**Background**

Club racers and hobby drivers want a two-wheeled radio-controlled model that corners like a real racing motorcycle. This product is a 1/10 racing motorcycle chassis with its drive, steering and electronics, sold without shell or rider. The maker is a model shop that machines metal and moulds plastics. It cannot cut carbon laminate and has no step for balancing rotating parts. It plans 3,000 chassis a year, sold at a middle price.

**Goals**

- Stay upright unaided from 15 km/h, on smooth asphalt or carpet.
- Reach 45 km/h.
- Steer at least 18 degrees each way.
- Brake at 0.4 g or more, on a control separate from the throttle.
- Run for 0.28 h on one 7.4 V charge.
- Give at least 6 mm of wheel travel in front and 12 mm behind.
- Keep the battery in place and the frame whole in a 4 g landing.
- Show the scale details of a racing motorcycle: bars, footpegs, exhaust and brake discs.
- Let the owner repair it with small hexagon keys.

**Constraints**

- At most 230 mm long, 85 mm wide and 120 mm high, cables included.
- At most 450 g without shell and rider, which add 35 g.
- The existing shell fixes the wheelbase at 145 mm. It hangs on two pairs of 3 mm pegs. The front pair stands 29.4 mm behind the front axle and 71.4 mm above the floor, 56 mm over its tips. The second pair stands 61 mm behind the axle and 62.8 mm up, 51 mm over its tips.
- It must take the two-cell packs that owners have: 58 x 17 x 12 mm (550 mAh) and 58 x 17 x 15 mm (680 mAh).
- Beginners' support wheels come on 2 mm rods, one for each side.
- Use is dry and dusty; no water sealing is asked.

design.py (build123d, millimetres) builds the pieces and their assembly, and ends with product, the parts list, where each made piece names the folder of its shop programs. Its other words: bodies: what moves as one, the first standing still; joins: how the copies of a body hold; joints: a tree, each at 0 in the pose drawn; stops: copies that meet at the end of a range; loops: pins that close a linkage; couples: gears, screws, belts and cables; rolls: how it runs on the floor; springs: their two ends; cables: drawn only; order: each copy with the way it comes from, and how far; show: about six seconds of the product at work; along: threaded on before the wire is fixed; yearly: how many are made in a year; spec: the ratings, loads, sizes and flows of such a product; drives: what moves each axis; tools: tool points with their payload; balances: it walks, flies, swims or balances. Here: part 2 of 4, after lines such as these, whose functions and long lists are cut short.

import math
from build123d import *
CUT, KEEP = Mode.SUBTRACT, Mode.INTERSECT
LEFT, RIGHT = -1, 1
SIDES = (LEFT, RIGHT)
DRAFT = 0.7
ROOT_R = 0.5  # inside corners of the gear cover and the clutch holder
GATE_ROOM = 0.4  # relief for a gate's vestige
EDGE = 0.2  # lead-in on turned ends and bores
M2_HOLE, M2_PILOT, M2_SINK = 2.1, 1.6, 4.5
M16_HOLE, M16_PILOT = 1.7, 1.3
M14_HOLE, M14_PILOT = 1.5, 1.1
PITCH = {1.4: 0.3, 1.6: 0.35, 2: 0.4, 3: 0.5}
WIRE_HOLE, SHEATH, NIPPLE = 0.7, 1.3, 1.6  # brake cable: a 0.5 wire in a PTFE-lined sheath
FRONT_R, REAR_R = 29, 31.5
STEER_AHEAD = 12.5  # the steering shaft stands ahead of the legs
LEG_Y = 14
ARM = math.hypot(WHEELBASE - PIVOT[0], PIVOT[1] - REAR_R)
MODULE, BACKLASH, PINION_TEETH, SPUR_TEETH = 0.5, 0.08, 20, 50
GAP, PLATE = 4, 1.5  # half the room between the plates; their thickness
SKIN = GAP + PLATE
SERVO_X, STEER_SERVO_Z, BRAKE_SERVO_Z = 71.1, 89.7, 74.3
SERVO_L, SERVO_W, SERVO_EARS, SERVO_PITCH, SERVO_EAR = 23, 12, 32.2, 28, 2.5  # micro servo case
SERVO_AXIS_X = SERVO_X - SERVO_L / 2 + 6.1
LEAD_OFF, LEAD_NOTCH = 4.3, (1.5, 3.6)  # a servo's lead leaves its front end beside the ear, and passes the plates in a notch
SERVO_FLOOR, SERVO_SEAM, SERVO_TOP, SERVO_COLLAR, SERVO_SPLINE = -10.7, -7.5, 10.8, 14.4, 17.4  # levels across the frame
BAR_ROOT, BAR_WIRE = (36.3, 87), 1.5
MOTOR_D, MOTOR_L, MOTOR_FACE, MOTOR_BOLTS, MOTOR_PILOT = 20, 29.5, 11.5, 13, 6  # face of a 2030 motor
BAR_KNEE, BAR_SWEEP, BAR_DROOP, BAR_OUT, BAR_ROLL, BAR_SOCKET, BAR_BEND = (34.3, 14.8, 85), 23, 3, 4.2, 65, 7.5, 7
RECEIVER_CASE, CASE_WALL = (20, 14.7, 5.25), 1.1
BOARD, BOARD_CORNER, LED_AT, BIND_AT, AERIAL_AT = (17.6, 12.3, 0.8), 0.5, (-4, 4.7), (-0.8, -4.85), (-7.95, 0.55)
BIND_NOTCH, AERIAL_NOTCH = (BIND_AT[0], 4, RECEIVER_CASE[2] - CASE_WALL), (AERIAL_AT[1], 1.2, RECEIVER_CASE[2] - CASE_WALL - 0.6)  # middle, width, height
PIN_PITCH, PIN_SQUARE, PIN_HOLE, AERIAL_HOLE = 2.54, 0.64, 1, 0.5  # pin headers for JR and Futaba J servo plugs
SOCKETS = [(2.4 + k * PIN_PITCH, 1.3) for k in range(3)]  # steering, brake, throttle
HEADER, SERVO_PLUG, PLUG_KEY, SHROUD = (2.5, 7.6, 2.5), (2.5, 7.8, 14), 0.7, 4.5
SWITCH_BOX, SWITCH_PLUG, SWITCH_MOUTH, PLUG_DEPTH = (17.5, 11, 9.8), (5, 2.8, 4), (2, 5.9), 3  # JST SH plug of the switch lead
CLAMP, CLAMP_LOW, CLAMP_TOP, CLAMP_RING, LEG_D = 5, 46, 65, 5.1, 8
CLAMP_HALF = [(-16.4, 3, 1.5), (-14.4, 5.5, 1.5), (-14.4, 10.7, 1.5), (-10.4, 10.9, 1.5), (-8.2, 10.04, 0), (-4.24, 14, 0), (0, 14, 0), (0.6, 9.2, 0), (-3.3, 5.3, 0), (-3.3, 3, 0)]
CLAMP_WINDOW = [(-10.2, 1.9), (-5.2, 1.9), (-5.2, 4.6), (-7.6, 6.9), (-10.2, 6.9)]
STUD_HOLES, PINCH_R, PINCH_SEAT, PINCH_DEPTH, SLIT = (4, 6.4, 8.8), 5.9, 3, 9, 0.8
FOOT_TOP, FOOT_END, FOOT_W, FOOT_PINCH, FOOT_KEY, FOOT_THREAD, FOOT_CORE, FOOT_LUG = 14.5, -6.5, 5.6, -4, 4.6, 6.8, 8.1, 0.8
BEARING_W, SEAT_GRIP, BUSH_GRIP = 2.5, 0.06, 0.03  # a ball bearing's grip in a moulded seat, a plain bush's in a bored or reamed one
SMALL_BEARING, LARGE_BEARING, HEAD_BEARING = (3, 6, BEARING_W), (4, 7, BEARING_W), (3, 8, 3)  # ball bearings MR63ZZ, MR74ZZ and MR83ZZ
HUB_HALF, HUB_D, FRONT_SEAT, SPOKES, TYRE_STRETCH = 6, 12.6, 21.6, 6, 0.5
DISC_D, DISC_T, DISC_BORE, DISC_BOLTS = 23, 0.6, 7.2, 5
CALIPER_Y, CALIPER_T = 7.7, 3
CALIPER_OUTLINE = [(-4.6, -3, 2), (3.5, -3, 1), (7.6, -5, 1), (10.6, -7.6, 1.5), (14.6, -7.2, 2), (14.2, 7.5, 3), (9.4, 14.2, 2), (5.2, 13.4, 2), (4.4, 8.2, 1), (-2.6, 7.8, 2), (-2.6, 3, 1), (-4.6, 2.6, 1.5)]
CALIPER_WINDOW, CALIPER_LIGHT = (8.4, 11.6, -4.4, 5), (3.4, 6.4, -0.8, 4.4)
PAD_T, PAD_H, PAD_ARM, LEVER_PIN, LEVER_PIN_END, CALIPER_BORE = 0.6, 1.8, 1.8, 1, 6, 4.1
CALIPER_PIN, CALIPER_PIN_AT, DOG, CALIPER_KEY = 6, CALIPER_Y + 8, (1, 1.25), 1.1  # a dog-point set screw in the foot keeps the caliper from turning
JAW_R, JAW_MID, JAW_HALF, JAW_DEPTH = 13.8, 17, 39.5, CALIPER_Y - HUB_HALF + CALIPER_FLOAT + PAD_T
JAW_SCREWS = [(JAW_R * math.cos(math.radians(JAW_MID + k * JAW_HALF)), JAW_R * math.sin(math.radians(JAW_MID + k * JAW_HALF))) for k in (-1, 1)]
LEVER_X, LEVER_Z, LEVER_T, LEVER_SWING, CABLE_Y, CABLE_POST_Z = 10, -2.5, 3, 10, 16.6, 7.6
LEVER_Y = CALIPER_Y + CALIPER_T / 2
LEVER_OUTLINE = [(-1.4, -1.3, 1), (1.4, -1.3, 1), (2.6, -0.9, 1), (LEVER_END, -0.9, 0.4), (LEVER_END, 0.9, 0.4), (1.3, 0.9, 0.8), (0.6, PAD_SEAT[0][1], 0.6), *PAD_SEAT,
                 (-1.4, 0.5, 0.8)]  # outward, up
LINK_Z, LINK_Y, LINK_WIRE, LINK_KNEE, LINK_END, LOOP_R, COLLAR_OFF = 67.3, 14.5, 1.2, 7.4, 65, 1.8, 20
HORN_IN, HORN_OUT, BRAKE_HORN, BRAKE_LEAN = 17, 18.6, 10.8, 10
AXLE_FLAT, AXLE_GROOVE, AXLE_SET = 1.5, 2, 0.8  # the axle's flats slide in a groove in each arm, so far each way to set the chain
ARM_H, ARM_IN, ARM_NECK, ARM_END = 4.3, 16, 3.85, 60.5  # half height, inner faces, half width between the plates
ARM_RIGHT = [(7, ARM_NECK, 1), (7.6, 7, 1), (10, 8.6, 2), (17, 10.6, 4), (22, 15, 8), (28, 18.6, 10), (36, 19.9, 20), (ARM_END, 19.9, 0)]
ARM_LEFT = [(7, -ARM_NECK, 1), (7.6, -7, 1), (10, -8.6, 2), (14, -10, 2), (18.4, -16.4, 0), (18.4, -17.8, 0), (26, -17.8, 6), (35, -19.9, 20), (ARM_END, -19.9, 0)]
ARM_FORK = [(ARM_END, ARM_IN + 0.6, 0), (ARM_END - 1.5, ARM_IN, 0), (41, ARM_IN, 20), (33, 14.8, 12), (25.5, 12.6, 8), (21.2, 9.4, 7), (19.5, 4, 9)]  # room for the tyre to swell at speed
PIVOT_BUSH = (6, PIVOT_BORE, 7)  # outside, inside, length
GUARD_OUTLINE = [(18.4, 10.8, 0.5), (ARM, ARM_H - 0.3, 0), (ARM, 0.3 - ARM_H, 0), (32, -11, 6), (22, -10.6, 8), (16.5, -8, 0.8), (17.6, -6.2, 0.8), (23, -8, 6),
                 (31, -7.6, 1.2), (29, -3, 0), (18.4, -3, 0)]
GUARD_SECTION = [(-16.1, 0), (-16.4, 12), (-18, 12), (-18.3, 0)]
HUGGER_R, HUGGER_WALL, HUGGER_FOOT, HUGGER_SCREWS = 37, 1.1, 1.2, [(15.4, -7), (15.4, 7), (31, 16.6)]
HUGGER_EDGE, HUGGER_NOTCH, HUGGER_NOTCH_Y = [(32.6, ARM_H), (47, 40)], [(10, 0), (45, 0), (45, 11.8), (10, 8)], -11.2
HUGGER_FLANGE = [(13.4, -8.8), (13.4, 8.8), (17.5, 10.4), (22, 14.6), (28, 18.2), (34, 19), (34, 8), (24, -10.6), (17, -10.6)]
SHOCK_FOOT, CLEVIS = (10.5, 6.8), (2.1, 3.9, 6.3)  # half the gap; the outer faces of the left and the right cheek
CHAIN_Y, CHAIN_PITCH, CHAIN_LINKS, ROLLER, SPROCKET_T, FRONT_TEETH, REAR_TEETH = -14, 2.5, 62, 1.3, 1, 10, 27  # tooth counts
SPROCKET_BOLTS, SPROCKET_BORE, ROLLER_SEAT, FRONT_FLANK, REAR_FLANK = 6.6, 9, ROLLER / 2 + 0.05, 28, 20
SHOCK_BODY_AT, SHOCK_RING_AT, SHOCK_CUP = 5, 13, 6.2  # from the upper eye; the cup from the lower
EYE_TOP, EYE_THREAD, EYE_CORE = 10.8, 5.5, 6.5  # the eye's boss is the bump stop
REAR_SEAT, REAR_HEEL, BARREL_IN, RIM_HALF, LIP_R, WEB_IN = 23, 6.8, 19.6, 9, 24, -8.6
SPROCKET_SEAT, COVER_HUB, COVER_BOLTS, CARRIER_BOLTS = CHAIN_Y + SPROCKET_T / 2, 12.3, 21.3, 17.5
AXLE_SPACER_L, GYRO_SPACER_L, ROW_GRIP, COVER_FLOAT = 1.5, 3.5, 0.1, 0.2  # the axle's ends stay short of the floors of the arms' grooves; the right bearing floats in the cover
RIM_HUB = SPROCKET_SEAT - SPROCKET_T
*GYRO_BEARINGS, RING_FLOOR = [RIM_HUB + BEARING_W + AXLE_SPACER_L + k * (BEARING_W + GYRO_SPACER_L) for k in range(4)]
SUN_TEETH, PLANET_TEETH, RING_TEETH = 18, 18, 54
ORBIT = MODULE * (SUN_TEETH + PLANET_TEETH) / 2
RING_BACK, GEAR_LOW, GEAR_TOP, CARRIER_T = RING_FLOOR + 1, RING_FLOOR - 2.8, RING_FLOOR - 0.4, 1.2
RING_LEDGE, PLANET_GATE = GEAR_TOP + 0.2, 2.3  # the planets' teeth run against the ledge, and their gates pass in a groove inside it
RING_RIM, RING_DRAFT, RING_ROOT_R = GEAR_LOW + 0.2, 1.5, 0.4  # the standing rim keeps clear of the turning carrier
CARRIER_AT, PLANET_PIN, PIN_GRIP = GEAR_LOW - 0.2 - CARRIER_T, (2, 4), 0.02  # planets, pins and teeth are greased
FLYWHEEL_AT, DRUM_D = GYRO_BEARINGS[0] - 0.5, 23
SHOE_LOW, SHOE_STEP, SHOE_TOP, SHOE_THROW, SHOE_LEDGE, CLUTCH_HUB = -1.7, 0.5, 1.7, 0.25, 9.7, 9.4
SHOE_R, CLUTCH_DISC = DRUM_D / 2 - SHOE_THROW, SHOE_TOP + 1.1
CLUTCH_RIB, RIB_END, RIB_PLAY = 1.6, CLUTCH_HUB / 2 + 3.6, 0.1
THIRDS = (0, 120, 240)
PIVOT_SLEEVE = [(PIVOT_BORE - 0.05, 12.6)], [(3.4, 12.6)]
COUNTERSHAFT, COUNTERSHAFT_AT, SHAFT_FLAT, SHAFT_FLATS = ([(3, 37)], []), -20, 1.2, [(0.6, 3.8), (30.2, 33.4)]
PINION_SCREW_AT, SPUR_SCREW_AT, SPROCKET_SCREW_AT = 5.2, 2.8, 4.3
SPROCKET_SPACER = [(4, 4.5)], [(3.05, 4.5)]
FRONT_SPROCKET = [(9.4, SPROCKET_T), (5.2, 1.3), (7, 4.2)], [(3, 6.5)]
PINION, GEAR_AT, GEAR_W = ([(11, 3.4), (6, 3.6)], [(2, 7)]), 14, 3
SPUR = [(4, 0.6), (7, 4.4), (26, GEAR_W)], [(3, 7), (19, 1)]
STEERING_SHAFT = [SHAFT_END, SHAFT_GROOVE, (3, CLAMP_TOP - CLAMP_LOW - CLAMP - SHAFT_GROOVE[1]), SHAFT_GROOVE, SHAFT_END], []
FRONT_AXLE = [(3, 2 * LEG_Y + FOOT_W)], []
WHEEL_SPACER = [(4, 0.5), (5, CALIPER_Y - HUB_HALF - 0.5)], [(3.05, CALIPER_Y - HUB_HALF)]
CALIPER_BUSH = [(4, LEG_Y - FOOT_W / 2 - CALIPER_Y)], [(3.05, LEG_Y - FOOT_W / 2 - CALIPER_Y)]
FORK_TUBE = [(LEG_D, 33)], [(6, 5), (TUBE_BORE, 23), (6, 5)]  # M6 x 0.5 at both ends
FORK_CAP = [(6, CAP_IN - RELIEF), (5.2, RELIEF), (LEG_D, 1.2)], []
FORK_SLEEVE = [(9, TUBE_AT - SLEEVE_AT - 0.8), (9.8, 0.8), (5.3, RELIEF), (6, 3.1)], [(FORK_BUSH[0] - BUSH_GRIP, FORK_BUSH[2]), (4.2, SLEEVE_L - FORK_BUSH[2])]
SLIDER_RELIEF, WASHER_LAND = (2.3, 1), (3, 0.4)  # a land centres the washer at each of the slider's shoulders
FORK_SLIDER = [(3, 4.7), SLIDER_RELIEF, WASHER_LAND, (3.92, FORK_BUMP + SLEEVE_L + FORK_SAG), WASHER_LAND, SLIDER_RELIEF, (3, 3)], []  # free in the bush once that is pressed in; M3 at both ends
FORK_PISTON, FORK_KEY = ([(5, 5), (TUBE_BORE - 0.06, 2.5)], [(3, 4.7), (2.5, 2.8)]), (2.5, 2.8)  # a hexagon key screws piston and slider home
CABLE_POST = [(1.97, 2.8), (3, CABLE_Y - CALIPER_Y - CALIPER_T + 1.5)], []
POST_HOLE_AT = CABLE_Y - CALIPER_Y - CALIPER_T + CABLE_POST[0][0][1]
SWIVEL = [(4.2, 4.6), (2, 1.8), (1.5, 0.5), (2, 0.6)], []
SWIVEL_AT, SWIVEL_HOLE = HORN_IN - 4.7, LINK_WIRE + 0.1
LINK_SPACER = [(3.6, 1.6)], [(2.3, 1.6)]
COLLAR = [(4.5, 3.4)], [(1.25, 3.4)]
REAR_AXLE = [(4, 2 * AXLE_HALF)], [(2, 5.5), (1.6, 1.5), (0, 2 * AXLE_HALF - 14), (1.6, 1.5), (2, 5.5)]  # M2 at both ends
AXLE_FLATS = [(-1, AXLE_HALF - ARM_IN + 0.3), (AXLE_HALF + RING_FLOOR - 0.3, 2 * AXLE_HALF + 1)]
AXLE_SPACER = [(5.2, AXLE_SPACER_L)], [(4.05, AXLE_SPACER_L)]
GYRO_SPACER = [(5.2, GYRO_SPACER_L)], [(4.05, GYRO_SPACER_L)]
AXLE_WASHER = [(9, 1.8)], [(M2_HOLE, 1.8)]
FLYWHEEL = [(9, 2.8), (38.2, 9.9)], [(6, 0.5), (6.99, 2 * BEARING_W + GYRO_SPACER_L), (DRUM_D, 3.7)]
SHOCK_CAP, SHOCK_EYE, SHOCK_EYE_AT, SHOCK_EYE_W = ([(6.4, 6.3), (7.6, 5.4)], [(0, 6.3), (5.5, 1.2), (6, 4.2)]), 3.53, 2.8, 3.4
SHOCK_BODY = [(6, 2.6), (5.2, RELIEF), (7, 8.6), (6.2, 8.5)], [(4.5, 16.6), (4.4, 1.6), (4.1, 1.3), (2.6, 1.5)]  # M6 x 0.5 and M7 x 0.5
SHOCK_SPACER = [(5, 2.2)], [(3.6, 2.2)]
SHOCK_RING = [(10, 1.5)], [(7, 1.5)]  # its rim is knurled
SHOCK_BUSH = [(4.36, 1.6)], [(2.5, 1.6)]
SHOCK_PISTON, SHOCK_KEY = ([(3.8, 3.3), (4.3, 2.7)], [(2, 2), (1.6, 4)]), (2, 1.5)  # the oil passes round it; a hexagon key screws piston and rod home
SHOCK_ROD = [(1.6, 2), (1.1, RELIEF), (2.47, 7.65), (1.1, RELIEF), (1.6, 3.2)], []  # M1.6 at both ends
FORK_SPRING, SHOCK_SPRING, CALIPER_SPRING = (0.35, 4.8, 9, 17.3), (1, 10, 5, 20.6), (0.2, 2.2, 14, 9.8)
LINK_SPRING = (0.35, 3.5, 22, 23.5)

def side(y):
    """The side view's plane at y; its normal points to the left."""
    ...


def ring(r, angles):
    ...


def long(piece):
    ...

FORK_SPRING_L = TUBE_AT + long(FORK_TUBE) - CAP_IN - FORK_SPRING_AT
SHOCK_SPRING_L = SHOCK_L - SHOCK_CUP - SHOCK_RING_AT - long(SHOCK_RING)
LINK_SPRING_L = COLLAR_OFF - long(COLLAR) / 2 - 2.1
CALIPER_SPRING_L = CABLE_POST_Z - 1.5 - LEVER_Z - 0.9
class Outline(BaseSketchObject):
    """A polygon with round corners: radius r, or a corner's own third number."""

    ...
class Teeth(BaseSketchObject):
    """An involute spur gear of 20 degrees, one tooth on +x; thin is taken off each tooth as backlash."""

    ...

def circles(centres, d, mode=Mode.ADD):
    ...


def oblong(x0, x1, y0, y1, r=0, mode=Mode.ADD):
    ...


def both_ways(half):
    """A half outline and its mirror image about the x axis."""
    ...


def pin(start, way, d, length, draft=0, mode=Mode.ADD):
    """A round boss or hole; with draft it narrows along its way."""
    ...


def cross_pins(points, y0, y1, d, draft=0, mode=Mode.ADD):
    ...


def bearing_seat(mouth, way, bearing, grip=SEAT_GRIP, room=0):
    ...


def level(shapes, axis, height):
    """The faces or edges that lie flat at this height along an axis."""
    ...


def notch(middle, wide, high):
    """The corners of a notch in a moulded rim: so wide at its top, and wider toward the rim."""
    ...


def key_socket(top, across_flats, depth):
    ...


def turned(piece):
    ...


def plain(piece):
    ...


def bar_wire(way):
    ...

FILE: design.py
def make_left_bar_wire():
    return bar_wire(LEFT)


def make_right_bar_wire():
    return bar_wire(RIGHT)


def make_handlebar(drilled=True):
    """Grip along x, with its switch housing, perch and lever."""
    with BuildPart() as bar:
        with BuildSketch():
            Outline([(0, 0), (0, 2.2), (4.2, 2.2), (4.2, 2.8), (5.1, 2.8), (5.1, 1.8), (6.9, 1.8), (6.9, 2.5), (7.8, 2.5), (7.8, 1.55), (17.4, 1.55), (17.7, 1.9, 0.3), (19.2, 1.9, 0.8), (19.2, 0)])
        revolve(axis=Axis.X)
        with BuildSketch():
            Outline([(0.4, 1.5, 0), (4, 1.5, 0), (6.6, 3.4, 0.6), (6.6, 7.6, 1), (4.4, 9.8, 1), (2, 9.2, 1.5), (0.4, 5, 2)])
        extrude(amount=1.3, both=True, taper=2)
        with BuildSketch():
            Outline([(3.6, 8, 0), (6.4, 8.2, 1), (8.6, 9, 2), (11, 8.6, 4), (18.6, 9.6, 0), (18.6, 10.7, 0), (11.4, 10, 4), (8, 11.6, 2), (4.4, 10.8, 1.5)])
        extrude(amount=0.6, both=True)
        with Locations((19, 10.2, 0)):
            Sphere(1)
        pin((5, 5.2, -1.7), (0, 0, 1), 1.6, 3.4)
        if drilled:
            pin((0, 0, 0), (1, 0, 0), BAR_WIRE + 0.05, BAR_SOCKET, mode=CUT)
    return bar.part


# ================================================================ drive
def make_pivot_sleeve():
    return plain(PIVOT_SLEEVE)


def make_countershaft():
    with BuildPart() as shaft:
        turned(COUNTERSHAFT)
        with BuildSketch(Plane.YZ.offset(SHAFT_FLAT)):  # flats for the set screws
            for span in SHAFT_FLATS:
                oblong(-2, 2, *span)
        extrude(amount=1, mode=CUT)
    return shaft.part


def make_sprocket_spacer():
    return plain(SPROCKET_SPACER)


def make_pinion():
    with BuildPart() as pinion:
        turned(PINION)
        with BuildSketch():
            Teeth(PINION_TEETH)
        extrude(amount=long(PINION), mode=KEEP)
        pin((0, 0, PINION_SCREW_AT), (1, 0, 0), 2, 4, mode=CUT)
    return pinion.part


def make_spur_gear():
    with BuildPart() as spur:
        turned(SPUR)
        with BuildSketch():
            Teeth(SPUR_TEETH)
        extrude(amount=long(SPUR), mode=KEEP)
        pin((0, 0, SPUR_SCREW_AT), (1, 0, 0), 2, 4, mode=CUT)
    return spur.part


def pitch_radius(teeth):
    return CHAIN_PITCH / 2 / math.sin(math.pi / teeth)


def sprocket_gaps(teeth, flank):
    """Takes the roller seats out of a sprocket's sketch, one of them on +x."""
    seat, slope = ROLLER_SEAT, math.tan(math.radians(flank))
    apex = -seat / math.sin(math.radians(flank))
    with PolarLocations(pitch_radius(teeth), teeth):
        Outline([(apex, 0, seat), (0.9, (apex - 0.9) * slope, 0), (0.9, (0.9 - apex) * slope, 0)], mode=CUT)


def make_front_sprocket():
    with BuildPart() as sprocket:
        turned(FRONT_SPROCKET)
        with BuildSketch(mode=Mode.PRIVATE) as teeth:
            Circle(5)
            sprocket_gaps(FRONT_TEETH, FRONT_FLANK)
        with BuildSketch():
            Circle(4.9)
            add(teeth.sketch, mode=CUT)
        extrude(amount=SPROCKET_T, mode=CUT)
        pin((0, 0, SPROCKET_SCREW_AT), (1, 0, 0), 2, 4, mode=CUT)
    return sprocket.part


def make_rear_sprocket():
    with BuildPart() as sprocket:
        with BuildSketch():
            Circle(pitch_radius(REAR_TEETH) + 0.65)
            sprocket_gaps(REAR_TEETH, REAR_FLANK)
            Circle(SPROCKET_BORE / 2 + 0.05, mode=CUT)
            circles(ring(SPROCKET_BOLTS, THIRDS), M16_HOLE, CUT)
            for a in THIRDS:
                SlotArc(Edge.make_circle(7.3, start_angle=a + 35, end_angle=a + 85), 2, mode=CUT)
        extrude(amount=SPROCKET_T)
    return sprocket.part


def chain_pins():
    """The pins in the swingarm's side view, clockwise from the top of the front sprocket."""
    r1, r2 = pitch_radius(FRONT_TEETH), pitch_radius(REAR_TEETH)
    lean = math.degrees(math.asin((r2 - r1) / ARM))
    wrap1, wrap2 = FRONT_TEETH * (0.5 - lean / 180), REAR_TEETH * (0.5 + lean / 180)
    run = (CHAIN_LINKS - wrap1 - wrap2) / 2
    front, rear = (lambda a: Vector(*ring(r1, [a])[0])), (lambda a: Vector(ARM, 0) + Vector(*ring(r2, [a])[0]))
    pins = []
    for s in range(CHAIN_LINKS):
        if s < run:
            pins.append(front(90 + lean) + (rear(90 + lean) - front(90 + lean)) * (s / run))
        elif s < run + wrap2:
            pins.append(rear(90 + lean - (s - run) * 360 / REAR_TEETH))
        elif s < 2 * run + wrap2:
            pins.append(rear(270 - lean) + (front(270 - lean) - rear(270 - lean)) * ((s - run - wrap2) / run))
        else:
            pins.append(front(270 - lean - (s - 2 * run - wrap2) * 360 / FRONT_TEETH))
    return pins


def make_chain():
    pins = chain_pins()
    links = [Location((p + q) / 2, math.degrees(math.atan2(q.Y - p.Y, q.X - p.X))) for p, q in zip(pins, pins[1:] + pins[:1])]
    with BuildPart() as chain:  # rollers and link plates as one body
        with BuildSketch():
            circles(pins, ROLLER)
        extrude(amount=0.6, both=True)
        for first, z, high in ((0, 0.6, 2.1), (1, 0.95, 1.9)):
            with BuildSketch(Plane.XY.offset(z), Plane.XY.offset(-z - 0.35)):
                with Locations(*links[first::2]):
                    SlotCenterToCenter(CHAIN_PITCH, high)
            extrude(amount=0.35)
    return chain.part


# ================================================================ swingarm and shock
def make_swingarm(reamed=True):
    with BuildPart() as arm:
        with BuildSketch():
            Outline([(0, ARM_NECK, 0), *ARM_RIGHT, *both_ways(ARM_FORK), *ARM_LEFT[::-1], (0, -ARM_NECK, 0)])
        extrude(amount=ARM_H, both=True)
        cross_pins([(0, 0)], -ARM_NECK, ARM_NECK, 2 * ARM_H)
        with BuildSketch(side(-16)):  # the chain guard is the left arm's outer skin
            Outline(GUARD_OUTLINE)
        guard = extrude(amount=3, mode=Mode.PRIVATE)
        with BuildSketch(Plane.YZ):
            Outline(both_ways(GUARD_SECTION))
        add(extrude(amount=ARM_END, mode=Mode.PRIVATE) & guard)
        with BuildSketch(side(CLEVIS[2])):
            Outline([(SHOCK_FOOT[0] - 2.4, 3, 0), (SHOCK_FOOT[0] + 2.4, 3, 0), (SHOCK_FOOT[0] + 2.3, SHOCK_FOOT[1] + 2.3, 2.2), (SHOCK_FOOT[0] - 2.3, SHOCK_FOOT[1] + 2.3, 2.2)])
        extrude(amount=CLEVIS[1] + CLEVIS[2])
        with BuildSketch():
            oblong(5, 13.2, -CLEVIS[0], CLEVIS[0], 0.2)
        extrude(amount=12, both=True, mode=CUT)
        with BuildSketch(Plane.XY.offset(-ARM_H)):  # cored from below
            oblong(14.8, 18, -4.6, 4.6, 1)
            Outline([(9.8, 3.8), (13.4, 3.8), (13.2, 7.8), (11, 7.1)], 0.6)
            Outline([(9.8, -3.8), (13.4, -3.8), (13.2, -8), (11, -7.1)], 0.6)
            Outline([(17.4, -8.6), (19.2, -9), (21.2, -11.8), (25, -14.2), (25, -15.6), (19.6, -15.4), (16.6, -10.6)], 0.6)
        extrude(amount=2 * ARM_H - 1.6, taper=1, mode=CUT)
        cross_pins([(0, 0)], -ARM_NECK, ARM_NECK, PIVOT_BUSH[0] - (BUSH_GRIP if reamed else 0.4), mode=CUT)
        with BuildSketch(side(0)):
            oblong(ARM - 2.2 - AXLE_SET, ARM_END + 1, -AXLE_FLAT - 0.07, AXLE_FLAT + 0.07)
        extrude(amount=ARM_IN + AXLE_GROOVE, both=True, mode=CUT)
        with BuildSketch(side(0)):
            with Locations((ARM, 0)):
                SlotCenterToCenter(2 * AXLE_SET, M2_HOLE + 0.1)
        extrude(amount=21, both=True, mode=CUT)
        cross_pins([SHOCK_FOOT], -CLEVIS[1], 0, M2_HOLE, mode=CUT)
        cross_pins([SHOCK_FOOT], 0, CLEVIS[2], M2_PILOT, mode=CUT)
        for x, y in HUGGER_SCREWS:
            pin((x, y, ARM_H), (0, 0, -1), M16_PILOT, 2 * ARM_H, mode=CUT)
    return arm.part


def hugger_body(inset):
    """The solid of revolution that the hugger is cut from."""
    r, wide, shoulder = HUGGER_R - inset, 13.7 - inset, 26
    edges = [Edge.make_spline([(shoulder, 0.6 - wide), (r - 3.6, 4.4 - wide), (r, 0), (r - 3.6, wide - 4.4), (shoulder, wide - 0.6)], [(1, 0.08), (-1, 0.08)]),
             *Wire.make_polygon([(shoulder, wide - 0.6), (15 - inset, wide + 0.2), (15 - inset, -wide - 0.2), (shoulder, 0.6 - wide)], close=False).edges()]
    return Solid.revolve(Face(Wire(edges)), 180, Axis((0, 0, 0), (0, -1, 0))).moved(Pos(ARM, 0, 0))


def make_hugger():
    with BuildPart() as hugger:
        add(hugger_body(0))
        with BuildSketch(Plane.XY.offset(ARM_H)):
            Outline(HUGGER_FLANGE, 1)
            circles(HUGGER_SCREWS, M16_HOLE, CUT)
        extrude(amount=HUGGER_FOOT)
        add(hugger_body(HUGGER_WALL), mode=CUT)
        with BuildSketch(side(0)):
            Outline([(5, ARM_H), *HUGGER_EDGE, (5, HUGGER_EDGE[1][1])])
        extrude(amount=22, both=True, mode=KEEP)
        with BuildSketch(side(HUGGER_NOTCH_Y)):  # the chain runs under the left skirt
            Outline(HUGGER_NOTCH)
        extrude(amount=5, mode=CUT)
    return hugger.part


def make_shock_cap():
    with BuildPart() as cap:
        turned(SHOCK_CAP)
        with BuildSketch(side(0)):
            for k in SIDES:
                oblong(k * SHOCK_EYE_W / 2, k * 4, -1, SHOCK_CAP[0][0][1])
        extrude(amount=4, both=True, mode=CUT)
        pin((-3, 0, SHOCK_EYE_AT), (1, 0, 0), SHOCK_EYE, 6, mode=CUT)
    return cap.part


def make_shock_body():
    return plain(SHOCK_BODY)


def make_shock_ring():
    return plain(SHOCK_RING)


def make_shock_spacer():
    return plain(SHOCK_SPACER)


def make_shock_bush():
    return plain(SHOCK_BUSH)


def make_shock_piston():
    with BuildPart() as piston:
        turned(SHOCK_PISTON)
        key_socket(SHOCK_KEY[1], *SHOCK_KEY)
    return piston.part


def make_shock_rod():
    return plain(SHOCK_ROD)


def make_shock_eye(drilled=True):
    """Lower eye and spring cup in one, with z up the shock."""
    with BuildPart() as eye:
        pin((-2, 0, 0), (1, 0, 0), 4.4, 4)
        with BuildSketch(Plane.XZ):
            Outline([(0, 1.2), (1.9, 1.2), (1.9, SHOCK_CUP - 1.8), (5.2, SHOCK_CUP - 1), (5.2, SHOCK_CUP), (3.9, SHOCK_CUP), (3.7, SHOCK_CUP + 1), (2.2, SHOCK_CUP + 1), (2.2, EYE_TOP), (0, EYE_TOP)])
        revolve(axis=Axis.Z)
        pin((-2, 0, 0), (1, 0, 0), M2_HOLE, 4, mode=CUT)
        pin((0, 0, EYE_TOP), (0, 0, -1), 1.6 - PITCH[1.6], EYE_CORE, mode=CUT)
        if drilled:
            pin((0, 0, EYE_TOP), (0, 0, -1), 1.6, EYE_THREAD, mode=CUT)
    return eye.part


def make_spring(spring, length):
    with BuildPart() as coil:
        with BuildSketch():
            Circle(spring[1] / 2)
            Circle(spring[1] / 2 - spring[0], mode=CUT)
        extrude(amount=length)
    return coil.part


def make_shock_spring():
    return make_spring(SHOCK_SPRING, SHOCK_SPRING_L)


# ================================================================ wheels
def tyre(r, half, seat, bead, heel, grooves, count):
    """A hollow tyre about z: outside radius, half width, the rim's seat, and the bead's outer and inner faces."""
    def section(inset, foot):
        shoulder = seat + 2.7
        with BuildSketch(Plane.XZ) as sketch:
            with BuildLine():
                with_foot = [(shoulder, half - inset), *foot, *[(x, -z) for x, z in foot[::-1]], (shoulder, inset - half)]
                Polyline(*with_foot)
                EllipticalCenterArc((shoulder, 0), r - inset - shoulder, half - inset, start_angle=-90, arc_size=180)
            make_face()
        return revolve(sketch.sketch, Axis.Z, mode=Mode.PRIVATE)

    with BuildPart() as part:
        add(section(0, [(seat + 1.1, half - 0.5), (seat + 1.1, bead), (seat - TYRE_STRETCH, bead)]))
        add(section(2, [(seat + 1, heel), (seat - 1, heel)]), mode=CUT)
        under, cuts = section(0.5, [(seat, half - 0.6)]), []
        for way in SIDES:
            for line in grooves:
                with BuildSketch(Plane.YZ.offset(seat)) as groove:
                    SlotArc(Edge.make_three_point_arc(*[(y, way * z) for y, z in line]), 0.7)
                cut = extrude(groove.sketch, amount=r, dir=(1, 0, 0), mode=Mode.PRIVATE).solid().cut(under)
                cuts += [cut.rotate(Axis.Z, (k + (way + 1) / 4) * 360 / count) for k in range(count)]
        add(cuts, mode=CUT)
    return part.part


def make_front_tyre():
    return tyre(FRONT_R, 7.5, FRONT_SEAT, 6.2, 4, [[(-3.2, 0.9), (-0.4, 2.9), (1.6, 5.6)], [(4.2, 3.8), (5.1, 4.9), (5.7, 6.2)]], 14)


def make_rear_tyre():
    return tyre(REAR_R, 11, REAR_SEAT, RIM_HALF, REAR_HEEL, [[(-5.6, 1), (-0.6, 3.6), (2.4, 8)], [(4.6, 4.6), (6.6, 6.6), (7.6, 9)]], 12)


def make_front_rim():
    with BuildPart() as rim:
        with BuildSketch(Plane.XZ):
            Outline(both_ways([(22.6, 0), (22.5, 4), (FRONT_SEAT, 4), (FRONT_SEAT, 6.2), (20.3, 6.2), (19.9, 2.4, 1.5), (18.4, 1.5, 0.6), (18.4, 0)]))
            Outline(both_ways([(HUB_D / 2 + 0.1, 0), (HUB_D / 2, HUB_HALF), (2.5, HUB_HALF), (2.4, 0)]))
        revolve(axis=Axis.Z)
        with BuildSketch():
            with PolarLocations(0, SPOKES):
                Outline([(5.5, -1.2), (19, -0.2), (19, 1.3), (5.5, 1.2)])
        extrude(amount=1.4, both=True, taper=4)
        for way in SIDES:
            bearing_seat((0, 0, way * HUB_HALF), (0, 0, -way), SMALL_BEARING)
            for x, y in ring(DISC_BOLTS, THIRDS):
                pin((x, y, way * HUB_HALF), (0, 0, -way), M14_PILOT, 4.4, mode=CUT)
    return rim.part


def make_brake_disc():
    with BuildPart() as disc:
        with BuildSketch():
            Circle(DISC_D / 2)
            Circle(DISC_BORE / 2, mode=CUT)
            circles(ring(DISC_BOLTS, THIRDS), M14_HOLE, CUT)
            with PolarLocations(0, 9, 20):
                Outline([(6.1, 0), (8.7, -1.9), (8.7, 1.9)], 0.4, CUT)
        extrude(amount=DISC_T)
    return disc.part


def gate_flat():
    """A flat on the lip of rim and cover keeps the gate's vestige off the tyre"""
    split(bisect_by=Plane.YZ.offset(LIP_R - GATE_ROOM), keep=Keep.BOTTOM)


def make_rear_rim():
    with BuildPart() as rim:
        with BuildSketch(Plane.XZ):
            Outline([(2.9, RIM_HUB), (SPROCKET_BORE / 2, RIM_HUB), (SPROCKET_BORE / 2, SPROCKET_SEAT), (6.1, SPROCKET_SEAT), (6.2, -10), (21, -10), (21.3, -10.4), (LIP_R, -10.4, 0.4),
                     (LIP_R, -RIM_HALF), (REAR_SEAT, -RIM_HALF), (REAR_SEAT, -REAR_HEEL),
                     (REAR_SEAT - 0.17, RIM_HALF), (BARREL_IN + 0.1, RIM_HALF), (BARREL_IN - 0.1, WEB_IN), (2.9, WEB_IN)])
        revolve(axis=Axis.Z)
        gate_flat()
        bearing_seat((0, 0, RIM_HUB), (0, 0, 1), LARGE_BEARING)
        for x, y in ring(SPROCKET_BOLTS, THIRDS):
            pin((x, y, -10), (0, 0, -1), 3.8, -10 - SPROCKET_SEAT, 1)
            pin((x, y, SPROCKET_SEAT), (0, 0, 1), M16_PILOT, WEB_IN - SPROCKET_SEAT, mode=CUT)
        pin((0, 0, WEB_IN), (0, 0, -1), FLYWHEEL[0][0][0] + 0.9, WEB_IN - FLYWHEEL_AT + 0.3, 1, CUT)  # room for the flywheel's hub
        for x, y in ring(COVER_BOLTS, range(30, 360, 60)):
            pin((x, y, RIM_HALF), (0, 0, -1), M16_PILOT, 4.6, mode=CUT)
    return rim.part


def make_gyro_cover():
    with BuildPart() as cover:
        with BuildSketch(Plane.XZ):
            Outline([(2.95, 8.8), (HUB_D / 2, 8.8), (HUB_D / 2 + 0.4, RIM_HALF), (18.3, RIM_HALF), (18.4, 8.5), (BARREL_IN - 0.2, 8.5), (BARREL_IN, 8.7), (BARREL_IN, RIM_HALF), (LIP_R, RIM_HALF),
                     (LIP_R, 10.4, 0.4), (HUB_D / 2 + 0.3, 10.4), (HUB_D / 2 + 0.2, COVER_HUB), (2.95, COVER_HUB)])
        revolve(axis=Axis.Z)
        gate_flat()
        bearing_seat((0, 0, COVER_HUB), (0, 0, -1), LARGE_BEARING, -0.02, COVER_FLOAT)
        for x, y in ring(CARRIER_BOLTS, THIRDS):  # posts for the planet carrier
            pin((x, y, RIM_HALF), (0, 0, -1), 3.7, RIM_HALF - CARRIER_AT - CARRIER_T, 1)
            pin((x, y, CARRIER_AT + CARRIER_T), (0, 0, 1), M16_PILOT, 4.6, mode=CUT)
        with BuildSketch():
            circles(ring(COVER_BOLTS, range(30, 360, 60)), M16_HOLE)
            circles(ring(DISC_BOLTS, THIRDS), M14_PILOT)
        extrude(amount=COVER_HUB, mode=CUT)
    return cover.part


def make_ring_gear():
    nose = COVER_HUB - BEARING_W
    with BuildPart() as gear:
        pin((0, 0, RING_BACK), (0, 0, -1), MODULE * RING_TEETH + 3.5, RING_BACK - RING_RIM, RING_DRAFT)
        pin((0, 0, RING_BACK), (0, 0, 1), 5.5, nose - RING_BACK, 6)  # bears on the inner ring only
        fillet(level(gear.faces(), Axis.Z, RING_BACK)[0].inner_wires().edges(), RING_ROOT_R)
        with BuildSketch(Plane.XY.offset(RING_LEDGE)):
            Teeth(RING_TEETH, -BACKLASH, 1.2, 0.8, 180 / RING_TEETH)
        extrude(amount=-4, mode=CUT)
        inner, outer, groove = ORBIT - PLANET_GATE - 0.6, ORBIT + PLANET_GATE + 0.6, RING_LEDGE + GATE_ROOM
        with BuildSketch(Plane.XZ):
            Outline([(0, RING_LEDGE), (outer + GATE_ROOM, RING_LEDGE), (outer, groove), (inner, groove), (inner - GATE_ROOM, RING_FLOOR), (0, RING_FLOOR)])
        revolve(axis=Axis.Z, mode=CUT)
        with BuildSketch(Plane.XY.offset(nose)):  # keyed on the axle's flats
            Circle(2.05)
            Rectangle(5, 2 * AXLE_FLAT + 0.1, mode=KEEP)
        extrude(amount=-4, mode=CUT)
    return gear.part


def make_planet():
    with BuildPart() as planet:
        with BuildSketch():
            Teeth(PLANET_TEETH)
            Circle((PLANET_PIN[0] + 0.15) / 2, mode=CUT)
        extrude(amount=GEAR_TOP - GEAR_LOW)
    return planet.part


def make_planet_carrier():
    with BuildPart() as carrier:
        with BuildSketch():
            Circle(BARREL_IN - 0.2)
            Circle(5.5, mode=CUT)
            circles(ring(CARRIER_BOLTS, THIRDS), M16_HOLE, CUT)
            circles(ring(ORBIT, THIRDS), PLANET_PIN[0] - PIN_GRIP, CUT)
        extrude(amount=CARRIER_T)
    return carrier.part


def make_clutch_holder():
    seat = GYRO_BEARINGS[2]
    with BuildPart() as holder:
        with BuildSketch(Plane.XY.offset(CLUTCH_DISC)):
            Teeth(SUN_TEETH)
        extrude(amount=GEAR_TOP - CLUTCH_DISC)
        pin((0, 0, CLUTCH_DISC), (0, 0, 1), MODULE * (SUN_TEETH + 2) + 0.2, GEAR_LOW - 0.2 - CLUTCH_DISC)
        pin((0, 0, CLUTCH_DISC), (0, 0, -1), DRUM_D - 1, CLUTCH_DISC - SHOE_TOP - 0.1)
        with BuildSketch(Plane.XY.offset(SHOE_LOW)) as hub:
            Circle(CLUTCH_HUB / 2)
            with PolarLocations(RIB_END / 2, 3):  # each rib drives a shoe
                Rectangle(RIB_END, CLUTCH_RIB)
            fillet(hub.vertices(), ROOT_R + 0.1)
        extrude(amount=SHOE_TOP - SHOE_LOW + 0.1)
        fillet([edge for z in (SHOE_TOP + 0.1, CLUTCH_DISC) for edge in level(holder.faces(), Axis.Z, z)[0].inner_wires().edges()], ROOT_R)
        pin((0, 0, SHOE_LOW), (0, 0, 1), 7.4, seat - SHOE_LOW, 1, CUT)
        pin((0, 0, seat), (0, 0, 1), 7.28, 0.2, 45, CUT)
        pin((0, 0, seat), (0, 0, 1), LARGE_BEARING[1] - SEAT_GRIP, BEARING_W, mode=CUT)
        pin((0, 0, seat), (0, 0, 1), 5.8, GEAR_TOP - seat, mode=CUT)
    return holder.part

def make_clutch_shoe():
    with BuildPart() as shoe:
        with BuildSketch(Plane.XZ):
            Outline([(0, SHOE_LOW), (SHOE_R, SHOE_LOW), (SHOE_R, SHOE_STEP), (SHOE_LEDGE, SHOE_STEP), (SHOE_LEDGE, SHOE_TOP), (0, SHOE_TOP)])
        revolve(axis=Axis.Z)
        with BuildSketch(Plane.XY.offset(SHOE_LOW)) as plan:
            Outline([(0.6, 0), *ring(30, (-57, 57))])
            Circle(CLUTCH_HUB / 2, mode=CUT)
            oblong(0, RIB_END + 2 * RIB_PLAY, -CLUTCH_RIB / 2 - RIB_PLAY, CLUTCH_RIB / 2 + RIB_PLAY, ROOT_R + 0.1, CUT)
            fillet(plan.vertices().sort_by_distance((CLUTCH_HUB / 2, 0, SHOE_LOW))[:2], ROOT_R + 0.2)
        extrude(amount=5, mode=KEEP)
        top = level(shoe.edges(), Axis.Z, SHOE_TOP)
        chamfer(top.filter_by(lambda e: max(abs(v.Y) for v in e.vertices()) < CLUTCH_HUB / 2), ROOT_R)  # clears the holder's round corners
    return shoe.part


def make_flywheel():
    _, (seat, _), (_, drum) = FLYWHEEL[1]
    with BuildPart() as flywheel:
        turned(FLYWHEEL)
        pin((0, 0, long(FLYWHEEL) - drum), (0, 0, -1), seat + 2 * EDGE, EDGE, 45, CUT)
    return flywheel.part


def make_rear_axle():
    with BuildPart() as axle:
        turned(REAR_AXLE)
        with BuildSketch(Plane.YZ.offset(AXLE_FLAT), Plane.YZ.offset(-AXLE_FLAT - 1)):
            for span in AXLE_FLATS:
                oblong(-3, 3, *span)
        extrude(amount=1, mode=CUT)
    return axle.part


def make_axle_spacer():
    return plain(AXLE_SPACER)


def make_gyro_spacer():
    return plain(GYRO_SPACER)


def make_axle_washer():
    with BuildPart() as washer:
        turned(AXLE_WASHER)
        pin((0, 0, long(AXLE_WASHER)), (0, 0, -1), M2_SINK, (M2_SINK - M2_HOLE) / 2, 45, CUT)
    return washer.part


def make_rear_caliper():
    """The dummy caliper, which also spaces the wheel from the right arm; its lug bears under that arm."""
    with BuildPart() as caliper:
        with BuildSketch(Plane.XY.offset(14.1)):
            Outline([(-5, -7, 2.5), (6.5, -7, 2.5), (6.5, 4, 1), (2, 12.6, 2), (-9.6, 10, 2), (-9.6, 4.6, 1), (-5, 3, 1)])
            with Locations((0, -4.9)):
                SlotOverall(6, 1.3, mode=CUT)
        extrude(amount=ARM_IN - 14.1)
        pin((0, 0, 14.2), (0, 0, -1), 6.4, 13.9 - COVER_HUB, 1)
        pin((0, 0, COVER_HUB), (0, 0, 1), 5.3, 1)  # bears on the inner ring only
        with BuildSketch(Plane.XY.offset(ARM_IN)):
            Outline([(-8.4, ARM_H + 0.05), (3.6, ARM_H + 0.05), (1, 11.2), (-8.4, 9.2)], 1)
        extrude(amount=1.6, taper=3)
        pin((-2.8, 7.6, ARM_IN + 1.6), (0, 0, 1), 3.6, 0.6, 10)
        pin((0, 0, COVER_HUB), (0, 0, 1), 4.1, 4, mode=CUT)
    return caliper.part


# ================================================================ fork, brakes and steering
def pinch(way):
    """A clamp screw's seat, and the way its head looks."""
    lean = math.sqrt(0.5)
    head = Vector(-lean, way * lean, 0)
    return Vector(-PINCH_R * lean, way * (LEG_Y - PINCH_R * lean), 0) + head * PINCH_SEAT, head


def make_fork_clamp(drilled=True):
    with BuildPart() as clamp:
        with BuildSketch():
            Outline(both_ways(CLAMP_HALF))
            circles([(0, way * LEG_Y) for way in SIDES], 2 * CLAMP_RING)
            circles([(0, way * LEG_Y) for way in SIDES], LEG_D, CUT)
            for way in SIDES:
                Outline([(x, way * y) for x, y in CLAMP_WINDOW], 1, CUT)
                circles([(-STEER_AHEAD, way * y) for y in STUD_HOLES], M16_PILOT, CUT)
                with Locations(Location((0, way * LEG_Y), -way * 135)):
                    oblong(3, 8.7, -SLIT / 2, SLIT / 2, mode=CUT)
                    oblong(8.7 - SLIT, 8.7, -way * SLIT / 2, way * 4.6, mode=CUT)
        extrude(amount=CLAMP / 2, both=True)
        pin((-STEER_AHEAD, 0, -CLAMP / 2), (0, 0, -1), 4.2, 0.3)
        pin((-STEER_AHEAD, 0, -CLAMP), (0, 0, 1), 3, 2 * CLAMP, mode=CUT)
        if drilled:
            pin((-STEER_AHEAD, 0, 0), (-1, 0, 0), 2, 5, mode=CUT)
            for seat, head in map(pinch, SIDES):
                pin(seat, -head, M2_HOLE, PINCH_SEAT, mode=CUT)
                pin(seat, -head, M2_PILOT, PINCH_DEPTH, mode=CUT)
    return clamp.part


def make_steering_shaft():
    return plain(STEERING_SHAFT)


def make_fork_tube():
    return plain(FORK_TUBE)


def make_fork_cap():
    return plain(FORK_CAP)


def make_fork_sleeve():
    return plain(FORK_SLEEVE)


def make_fork_slider():
    lands = FORK_SLIDER[0][0][1] + SLIDER_RELIEF[1], long(FORK_SLIDER) - FORK_SLIDER[0][-1][1] - SLIDER_RELIEF[1]
    with BuildPart() as slider:
        turned(FORK_SLIDER)
        chamfer([level(slider.edges(), Axis.Z, z).sort_by(SortBy.RADIUS)[-1] for z in lands], EDGE)  # leads each washer onto its land
    return slider.part


def make_fork_piston():
    with BuildPart() as piston:
        turned(FORK_PISTON)
        key_socket(long(FORK_PISTON), *FORK_KEY)
    return piston.part


def make_fork_spring():
    return make_spring(FORK_SPRING, FORK_SPRING_L)


def make_fork_foot(drilled=True):
    half = FOOT_W / 2
    with BuildPart() as foot:
        with BuildSketch(side(0)):
            Outline([(-half, FOOT_END), (half + FOOT_LUG, FOOT_END), (half + FOOT_LUG, -2), (half, -1), (half, FOOT_TOP), (-half, FOOT_TOP)], 0.5)
            oblong(-SLIT / 2, SLIT / 2, FOOT_END, 0, mode=CUT)
            Circle(1.5, mode=CUT)
        extrude(amount=half, both=True)
        for way in SIDES:  # lead-in for the axle
            pin((0, way * half, 0), (0, -way, 0), 3.6, 0.35, 45, CUT)
        with BuildSketch(side(0)):  # lug for a mudguard
            Outline([(0.5 - half, 2.6, 0), (-7.4, 3.4, 1.5), (-7.4, 13.4, 1.5), (0.5 - half, FOOT_TOP - 0.6, 0)])
            circles([(-5.2, 5.6), (-5.2, 11.6)], M16_PILOT, CUT)
        extrude(amount=1.2, both=True)
        pin((0, 0, FOOT_TOP), (0, 0, -1), 3 - PITCH[3], FOOT_CORE, mode=CUT)
        if drilled:
            pin((0, 0, FOOT_TOP), (0, 0, -1), 3, FOOT_THREAD, mode=CUT)
            cross_pins([(0, FOOT_KEY)], -half, half, 2, mode=CUT)
            pin((-half, 0, FOOT_PINCH), (1, 0, 0), M16_HOLE, half, mode=CUT)
            pin((-half, 0, FOOT_PINCH), (1, 0, 0), M16_PILOT, FOOT_W + FOOT_LUG, mode=CUT)
    return foot.part


def make_front_axle():
    return plain(FRONT_AXLE)


def make_wheel_spacer():
    return plain(WHEEL_SPACER)


def make_caliper_bush():
    return plain(CALIPER_BUSH)


def make_caliper():
    with BuildPart() as caliper:
        with BuildSketch():
            Outline(CALIPER_OUTLINE)
            oblong(*CALIPER_WINDOW, 0.8, CUT)
            oblong(*CALIPER_LIGHT, 1, CUT)
            Circle(CALIPER_BORE / 2, mode=CUT)
            circles(JAW_SCREWS, M16_HOLE, CUT)
            circles([(0, FOOT_KEY)], CALIPER_KEY, CUT)
            circles([(LEVER_X, CABLE_POST_Z)], 2, CUT)
        extrude(amount=CALIPER_T)
        pin((LEVER_PIN_END, LEVER_Z, CALIPER_T / 2), (1, 0, 0), LEVER_PIN, 10, mode=CUT)
    return caliper.part


def make_caliper_jaw():
    """The fixed jaw, which carries the pad behind the disc; z = 0 lies on the caliper."""
    with BuildPart() as jaw:
        with BuildSketch():
            SlotArc(Edge.make_circle(JAW_R, start_angle=-JAW_HALF, end_angle=JAW_HALF), 3.8)
        extrude(amount=JAW_DEPTH + 1.8)
        with BuildSketch(Plane.XY.offset(JAW_DEPTH)):
            Outline(both_ways([(JAW_R, 0), (JAW_R - 2, 6.6), (7.1, 5.2), (8.3, 0)]), 0.8)
        extrude(amount=1.8)
        for x, y in ring(JAW_R, (-JAW_HALF, JAW_HALF)):
            pin((x, y, 0), (0, 0, 1), M16_PILOT, JAW_DEPTH + 1.8, mode=CUT)
    return jaw.part


def make_brake_lever():
    with BuildPart() as lever:
        with BuildSketch():
            Outline(LEVER_OUTLINE)
            Circle((LEVER_PIN + 0.05) / 2, mode=CUT)
        extrude(amount=LEVER_T / 2, both=True)
        pin((CABLE_Y - LEVER_Y, -2, 0), (0, 1, 0), WIRE_HOLE, 4, mode=CUT)
    return lever.part


def make_brake_pad():
    with BuildPart() as pad:
        Box(PAD_T, PAD_H, 2.8)
    return pad.part


def make_cable_post():
    with BuildPart() as post:
        turned(CABLE_POST)
        pin((-2, 0, POST_HOLE_AT), (1, 0, 0), WIRE_HOLE, 4, mode=CUT)
        pin((0, 0, POST_HOLE_AT), (1, 0, 0), SHEATH, 2, mode=CUT)  # seat of the sheath
    return post.part


def make_caliper_spring():
    return make_spring(CALIPER_SPRING, CALIPER_SPRING_L)


def link_path():
    """The steering rod's centre line in its own plane: the tail, the knee, and the eye on the stud."""
    tail, knee, stud = Vector(LINK_END, LINK_Y), Vector(LINK_KNEE, LINK_Y), Vector(-STEER_AHEAD, STUD_HOLES[1])
    way = (stud - knee).normalized()
    turn = 60
    neck = stud - way * 2 * LOOP_R * math.sin(math.radians(turn))
    with BuildLine() as path:
        FilletPolyline(tail, knee, neck, radius=3)
        crank = JernArc(neck, way, LOOP_R, -turn)
        JernArc(crank @ 1, crank % 1, LOOP_R, 270)
    return Wire(path.edges())


def make_steering_rod():
    with BuildPart() as rod:
        with BuildSketch(Plane(origin=(LINK_END, LINK_Y, 0), z_dir=(-1, 0, 0))):
            Circle(LINK_WIRE / 2)
        sweep(path=link_path())
    return rod.part


def make_link_spring():
    return make_spring(LINK_SPRING, LINK_SPRING_L)


def make_link_spacer():
    return plain(LINK_SPACER)


def make_swivel():
    with BuildPart() as swivel:
        turned(SWIVEL)
        pin((-3, 0, LINK_Y - SWIVEL_AT), (1, 0, 0), SWIVEL_HOLE, 6, mode=CUT)
    return swivel.part


def make_collar():
    with BuildPart() as collar:
        turned(COLLAR)
        pin((0, 0, long(COLLAR) / 2), (1, 0, 0), 1.6, 3, mode=CUT)
    return collar.part


# ================================================================ receiver
def make_receiver_lid():
    length, wide, high = RECEIVER_CASE
    with BuildPart() as lid:
        with BuildSketch():
            RectangleRounded(length, wide, 1)
        extrude(amount=high, taper=DRAFT)
        chamfer(lid.faces().sort_by(Axis.Z)[-1].edges(), 0.4)
        with BuildSketch():
            oblong(CASE_WALL - length / 2, length / 2 - CASE_WALL, CASE_WALL - wide / 2, wide / 2 - CASE_WALL, 0.3)
        extrude(amount=high - CASE_WALL, taper=DRAFT, mode=CUT)
        with BuildSketch(Plane.XY.offset(high)):  # recess for the label
            RectangleRounded(length - 2.6, wide - 2.6, 0.8)
        extrude(amount=-0.1, mode=CUT)
        pin((*LED_AT, high), (0, 0, -1), 1.2, CASE_WALL, mode=CUT)  # window of the lamp
        with BuildSketch(side(-wide / 2)):  # the bind button is pressed from the side, through a notch
            Outline(notch(*BIND_NOTCH))
        extrude(amount=-CASE_WALL - 0.1, mode=CUT)
        with BuildSketch(Plane.YZ.offset(-length / 2)):  # notch for the aerial
            Outline(notch(*AERIAL_NOTCH))
        extrude(amount=CASE_WALL + 0.1, mode=CUT)
    return lid.part


def make_receiver_base():
    length, wide, _ = RECEIVER_CASE
    (first, row), _, (last, _) = SOCKETS
    x0, x1, y0, y1 = first - PIN_PITCH / 2 - 0.1, last + PIN_PITCH / 2 + 0.15, row - SERVO_PLUG[1] / 2 - 0.1, row + SERVO_PLUG[1] / 2 + 0.1
    with BuildPart() as base:
        with BuildSketch():
            RectangleRounded(length - 2 * CASE_WALL - 0.06, wide - 2 * CASE_WALL - 0.06, 0.3)
        extrude(amount=CASE_WALL)
        with BuildSketch():  # shroud round the plugs
            oblong(x0 - CASE_WALL, x1 + CASE_WALL, y0 - CASE_WALL, wide / 2, 1)
        extrude(amount=-SHROUD, taper=DRAFT)
        with BuildSketch():  # room for the headers, and under the aerial's solder joint
            oblong(x0, x1, row - HEADER[1] / 2 - 0.05, row + HEADER[1] / 2 + 0.05)
            oblong(-length / 2, AERIAL_AT[0] + 0.7, AERIAL_AT[1] - 0.7, AERIAL_AT[1] + 0.7)
        extrude(amount=CASE_WALL, mode=CUT)
        with BuildSketch():  # each plug's key runs in a slot
            oblong(x0, x1, y0, y1)
            for x, _ in SOCKETS:
                oblong(x - 0.55, x + 0.55, row, y1 + PLUG_KEY + 0.1)
        extrude(amount=-SHROUD, taper=-DRAFT, mode=CUT)
    return base.part


def make_receiver_board():
    with BuildPart() as board:
        with BuildSketch():
            RectangleRounded(*BOARD[:2], BOARD_CORNER)
            circles([(x, y + k * PIN_PITCH) for x, y in SOCKETS for k in (-1, 0, 1)], PIN_HOLE, CUT)
            circles([AERIAL_AT], AERIAL_HOLE, CUT)
        extrude(amount=BOARD[2])
    return board.part


# ================================================================ bought parts
HEADS = {2: (3.5, 1.3, 1.3), 1.6: (3, 1, 0.9), 1.4: (2.5, 0.8, 0.7)}  # button head: across, high, key


def make_screw(d, length):
    wide, high, key = HEADS[d]
    with BuildPart() as screw:
        with BuildSketch(Plane.XZ):
            Outline([(0, -length), (0.38 * d, -length), (d / 2, 0.12 * d - length), (d / 2, 0), (wide / 2, 0), (wide / 2, high, 0.6 * high), (0, high)])
        revolve(axis=Axis.Z)
        key_socket(high, key, 0.7 * high)
    return screw.part


def make_countersunk_screw(d, length):
    with BuildPart() as screw:
        with BuildSketch(Plane.XZ):
            Outline([(0, -length), (0.4 * d, -length), (d / 2, 0.1 * d - length), (d / 2, -0.62 * d), (1.12 * d, 0), (0, 0)])
        revolve(axis=Axis.Z)
        key_socket(0, 0.63 * d, 0.4 * d)
    return screw.part


def make_set_screw(length, d=2):
    point = 0.12 * d
    with BuildPart() as screw:
        pin((0, 0, 0), (0, 0, -1), d, length - point)
        pin((0, 0, point - length), (0, 0, -1), d, point, 45)
        key_socket(0, 0.45 * d, 0.78)
    return screw.part


def make_caliper_pin():
    with BuildPart() as screw:
        pin((0, 0, 0), (0, 0, -1), 2, CALIPER_PIN - DOG[1])
        pin((0, 0, 0), (0, 0, -1), DOG[0], CALIPER_PIN)
        key_socket(0, 0.9, 0.8)
    return screw.part


def make_stud(length):
    with BuildPart() as stud:
        pin((0, 0, 0), (0, 0, 1), 2, length)
        key_socket(length, 0.9, 0.8)
    return stud.part


def make_link_stud():
    with BuildPart() as stud:
        pin((0, 0, 0), (0, 0, -1), 1.6, 4)
        pin((0, 0, 0), (0, 0, 1), 2.2, 3)
        pin((0, 0, 3), (0, 0, 1), 3.2, 1.2, 10)
        key_socket(4.2, 1.3, 0.9)
    return stud.part


def make_tube(outside, inside, length):
    """Sleeves, pins, studs, plugs and discs."""
    with BuildPart() as tube:
        pin((0, 0, 0), (0, 0, 1), outside, length)
        if inside:
            pin((0, 0, 0), (0, 0, 1), inside, length, mode=CUT)
    return tube.part


def make_bearing(size, outer):
    """One ring of a shielded ball bearing; the balls are drawn with the inner ring."""
    bore, outside, wide = size
    balls = (bore + outside) / 2
    with BuildPart() as race:
        pin((0, 0, 0), (0, 0, 1), outside if outer else balls - 0.25, wide)
        pin((0, 0, 0), (0, 0, 1), balls - 0.2 if outer else bore, wide, mode=CUT)
        with Locations((0, 0, wide / 2)):
            Torus(balls / 2, 0.42 if outer else 0.4, mode=CUT if outer else Mode.ADD)
    return race.part


def make_e_clip():
    with BuildPart() as clip:
        with BuildSketch():
            Circle(2)
            Circle(0.75, mode=CUT)
            Outline([(0, 0.6), (3, 0.9), (3, -0.9), (0, -0.6)], mode=CUT)
        extrude(amount=0.4)
    return clip.part


def make_o_ring(bore, cord):
    with BuildPart() as o_ring:
        Torus((bore + cord) / 2, cord / 2)
    return o_ring.part


def make_block(x, y, z, r=0.0):
    with BuildPart() as block:
        with BuildSketch():
            oblong(-x / 2, x / 2, -y / 2, y / 2, r)
        extrude(amount=z)
    return block.part


def servo_box(low, high):
    with BuildSketch(Plane.XY.offset(low)) as plan:
        with Locations((SERVO_X - SERVO_AXIS_X, 0)):
            RectangleRounded(SERVO_L, SERVO_W, 0.9)
    extrude(plan.sketch, amount=high - low)


def make_servo_top():
    with BuildPart() as top:
        servo_box(GAP + 0.2, SERVO_TOP)
        with BuildSketch(Plane.XY.offset(SKIN)):
            with Locations((SERVO_X - SERVO_AXIS_X, 0)):
                RectangleRounded(SERVO_EARS, SERVO_W, 1)
                circles([(k * SERVO_PITCH / 2, 0) for k in SIDES], M2_HOLE, CUT)
        extrude(amount=SERVO_EAR)
        pin((0, 0, SERVO_TOP), (0, 0, 1), 11.4, SERVO_COLLAR - SERVO_TOP)
        pin((6.4, 0, SERVO_TOP), (0, 0, 1), 5.4, SERVO_COLLAR - SERVO_TOP - 0.6)
        pin((0, 0, SERVO_COLLAR), (0, 0, -1), 4.86, 6, mode=CUT)
    return top.part


def make_servo_middle():
    with BuildPart() as middle:
        servo_box(SERVO_SEAM, GAP + 0.2)
    return middle.part


def make_servo_floor():
    with BuildPart() as floor:
        servo_box(SERVO_FLOOR, SERVO_SEAM)
        with BuildSketch(Plane.XY.offset(SERVO_FLOOR)):  # its four case screws
            with Locations((SERVO_X - SERVO_AXIS_X, 0)):
                with GridLocations(SERVO_L - 3.6, SERVO_W - 3.6, 2, 2):
                    Circle(1.4)
                    Circle(1.05, mode=CUT)
                    Rectangle(1.3, 0.35)
                    Rectangle(0.35, 1.3)
        extrude(amount=0.6, mode=CUT)
        with BuildSketch(Plane.XY.offset(SERVO_FLOOR + 0.6)):  # the lead's grommet
            front = SERVO_X - SERVO_AXIS_X - SERVO_L / 2
            oblong(front - 0.8, front + 1, -LEAD_OFF - 1.4, -LEAD_OFF + 1.4, 0.3)
        extrude(amount=1.6)
    return floor.part


def make_servo_output():
    with BuildPart() as output:
        pin((0, 0, SERVO_COLLAR - 6), (0, 0, 1), 4.8, SERVO_SPLINE - SERVO_COLLAR + 6)
        pin((0, 0, SERVO_SPLINE), (0, 0, -1), 2, 4, mode=CUT)
    return output.part


def make_horn(reach):
    with BuildPart() as horn:
        pin((0, 0, SERVO_COLLAR + 0.3), (0, 0, 1), 7.2, HORN_OUT - SERVO_COLLAR - 0.3)
        with BuildSketch(Plane.XY.offset(HORN_IN)):
            Outline([(0, -3.5, 0), (reach + 2.3, -2.2, 2.1), (reach + 2.3, 2.2, 2.1), (0, 3.5, 0)])
            circles([(reach, 0)], 2.05, CUT)
            circles([(reach - k, 0) for k in (3.2, 5.2)], 0.9, CUT)
        extrude(amount=HORN_OUT - HORN_IN)
        pin((0, 0, SERVO_SPLINE), (0, 0, -1), 4.8, 4, mode=CUT)
        pin((0, 0, SERVO_SPLINE), (0, 0, 1), M2_HOLE, 4, mode=CUT)
    return horn.part


def make_motor_can():
    with BuildPart() as can:
        with BuildSketch(Plane.XZ):
            Outline([(0, 0.3 - MOTOR_L), (5.2, 0.3 - MOTOR_L), (5.2, -MOTOR_L), (MOTOR_D / 2, -MOTOR_L, 0.8), (MOTOR_D / 2, 0, 0.3), (2.97, 0), (2.97, 1), (1.02, 1), (1.02, -5),
                     (3.8, -5), (3.8, -23), (1.02, -23), (1.02, -27), (0, -27)])
        revolve(axis=Axis.Z)
        for k in SIDES:
            pin((0, k * MOTOR_BOLTS / 2, 0), (0, 0, -1), 2, 4, mode=CUT)
    return can.part


def make_motor_rotor():
    with BuildPart() as rotor:
        pin((0, 0, -26.9), (0, 0, 1), 2, 36.3)
        pin((0, 0, -22.9), (0, 0, 1), 7.2, 17.8)
        with BuildSketch(Plane.YZ.offset(0.75)):
            oblong(-2, 2, 4, 10)
        extrude(amount=1, mode=CUT)
    return rotor.part


def make_heat_sink():
    with BuildPart() as sink:
        with BuildSketch():
            Rectangle(14, 23)
        extrude(amount=1.5)
        with BuildSketch():
            with GridLocations(0, 2.22, 1, 11):
                Rectangle(14, 0.8)
        extrude(amount=6)
    return sink.part


def make_lead_socket():
    """A header of three pins along y, hanging under the board at z = 0."""
    with BuildPart() as socket:
        Box(*HEADER, align=(Align.CENTER, Align.CENTER, Align.MAX))
        with BuildSketch(Plane.XY.offset(2.2)):
            with GridLocations(0, PIN_PITCH, 1, 3):
                Rectangle(PIN_SQUARE, PIN_SQUARE)
        extrude(amount=-10.5)
    return socket.part


def make_lead_plug():
    """A servo plug, with its key at the signal wire."""
    with BuildPart() as plug:
        Box(*SERVO_PLUG, align=(Align.CENTER, Align.CENTER, Align.MAX))
        with BuildSketch():
            oblong(-0.4, 0.4, 0, SERVO_PLUG[1] / 2 + PLUG_KEY)
        extrude(amount=-8)
        with BuildSketch():
            with GridLocations(0, PIN_PITCH, 1, 3):
                Rectangle(PIN_SQUARE - 0.02, PIN_SQUARE - 0.02)
        extrude(amount=-6.5, mode=CUT)
    return plug.part


def switch_plug_section(play):
    """The keyed outline of the switch lead's plug, across its length."""
    y, z = SWITCH_PLUG[1] / 2 + play, SWITCH_PLUG[2] / 2 + play
    Outline(both_ways([(-y, z), (y - 0.6, z), (y, z - 0.6)]))


def make_switch_plug():
    """Along x from the socket's mouth."""
    with BuildPart() as plug:
        with BuildSketch(Plane.YZ.offset(-PLUG_DEPTH)):
            switch_plug_section(0)
        extrude(amount=SWITCH_PLUG[0])
    return plug.part


def make_switch_box():
    length, wide, high = SWITCH_BOX
    with BuildPart() as box:
        with BuildSketch():
            RectangleRounded(length, wide, 1)
        extrude(amount=high)
        with BuildSketch(Plane.XY.offset(high)):
            with Locations((0.6, 0)):
                SlotOverall(15, 3.4, rotation=90)
        extrude(amount=-1)
        with BuildSketch(Plane.XY.offset(high)):
            with GridLocations(0, 4.4, 1, 2):
                Rectangle(length + 1, 0.3)
        extrude(amount=-0.2, mode=CUT)
        with BuildSketch(Plane.YZ.offset(length / 2)):  # socket for the lead
            with Locations(SWITCH_MOUTH):
                switch_plug_section(-0.01)
        extrude(amount=-PLUG_DEPTH, mode=CUT)
    return box.part


def make_capacitor():
    with BuildPart() as can:
        pin((0, 0, 0), (0, 0, 1), 9, 10.5)
        fillet(can.edges().filter_by(GeomType.CIRCLE), 0.6)
    return can.part
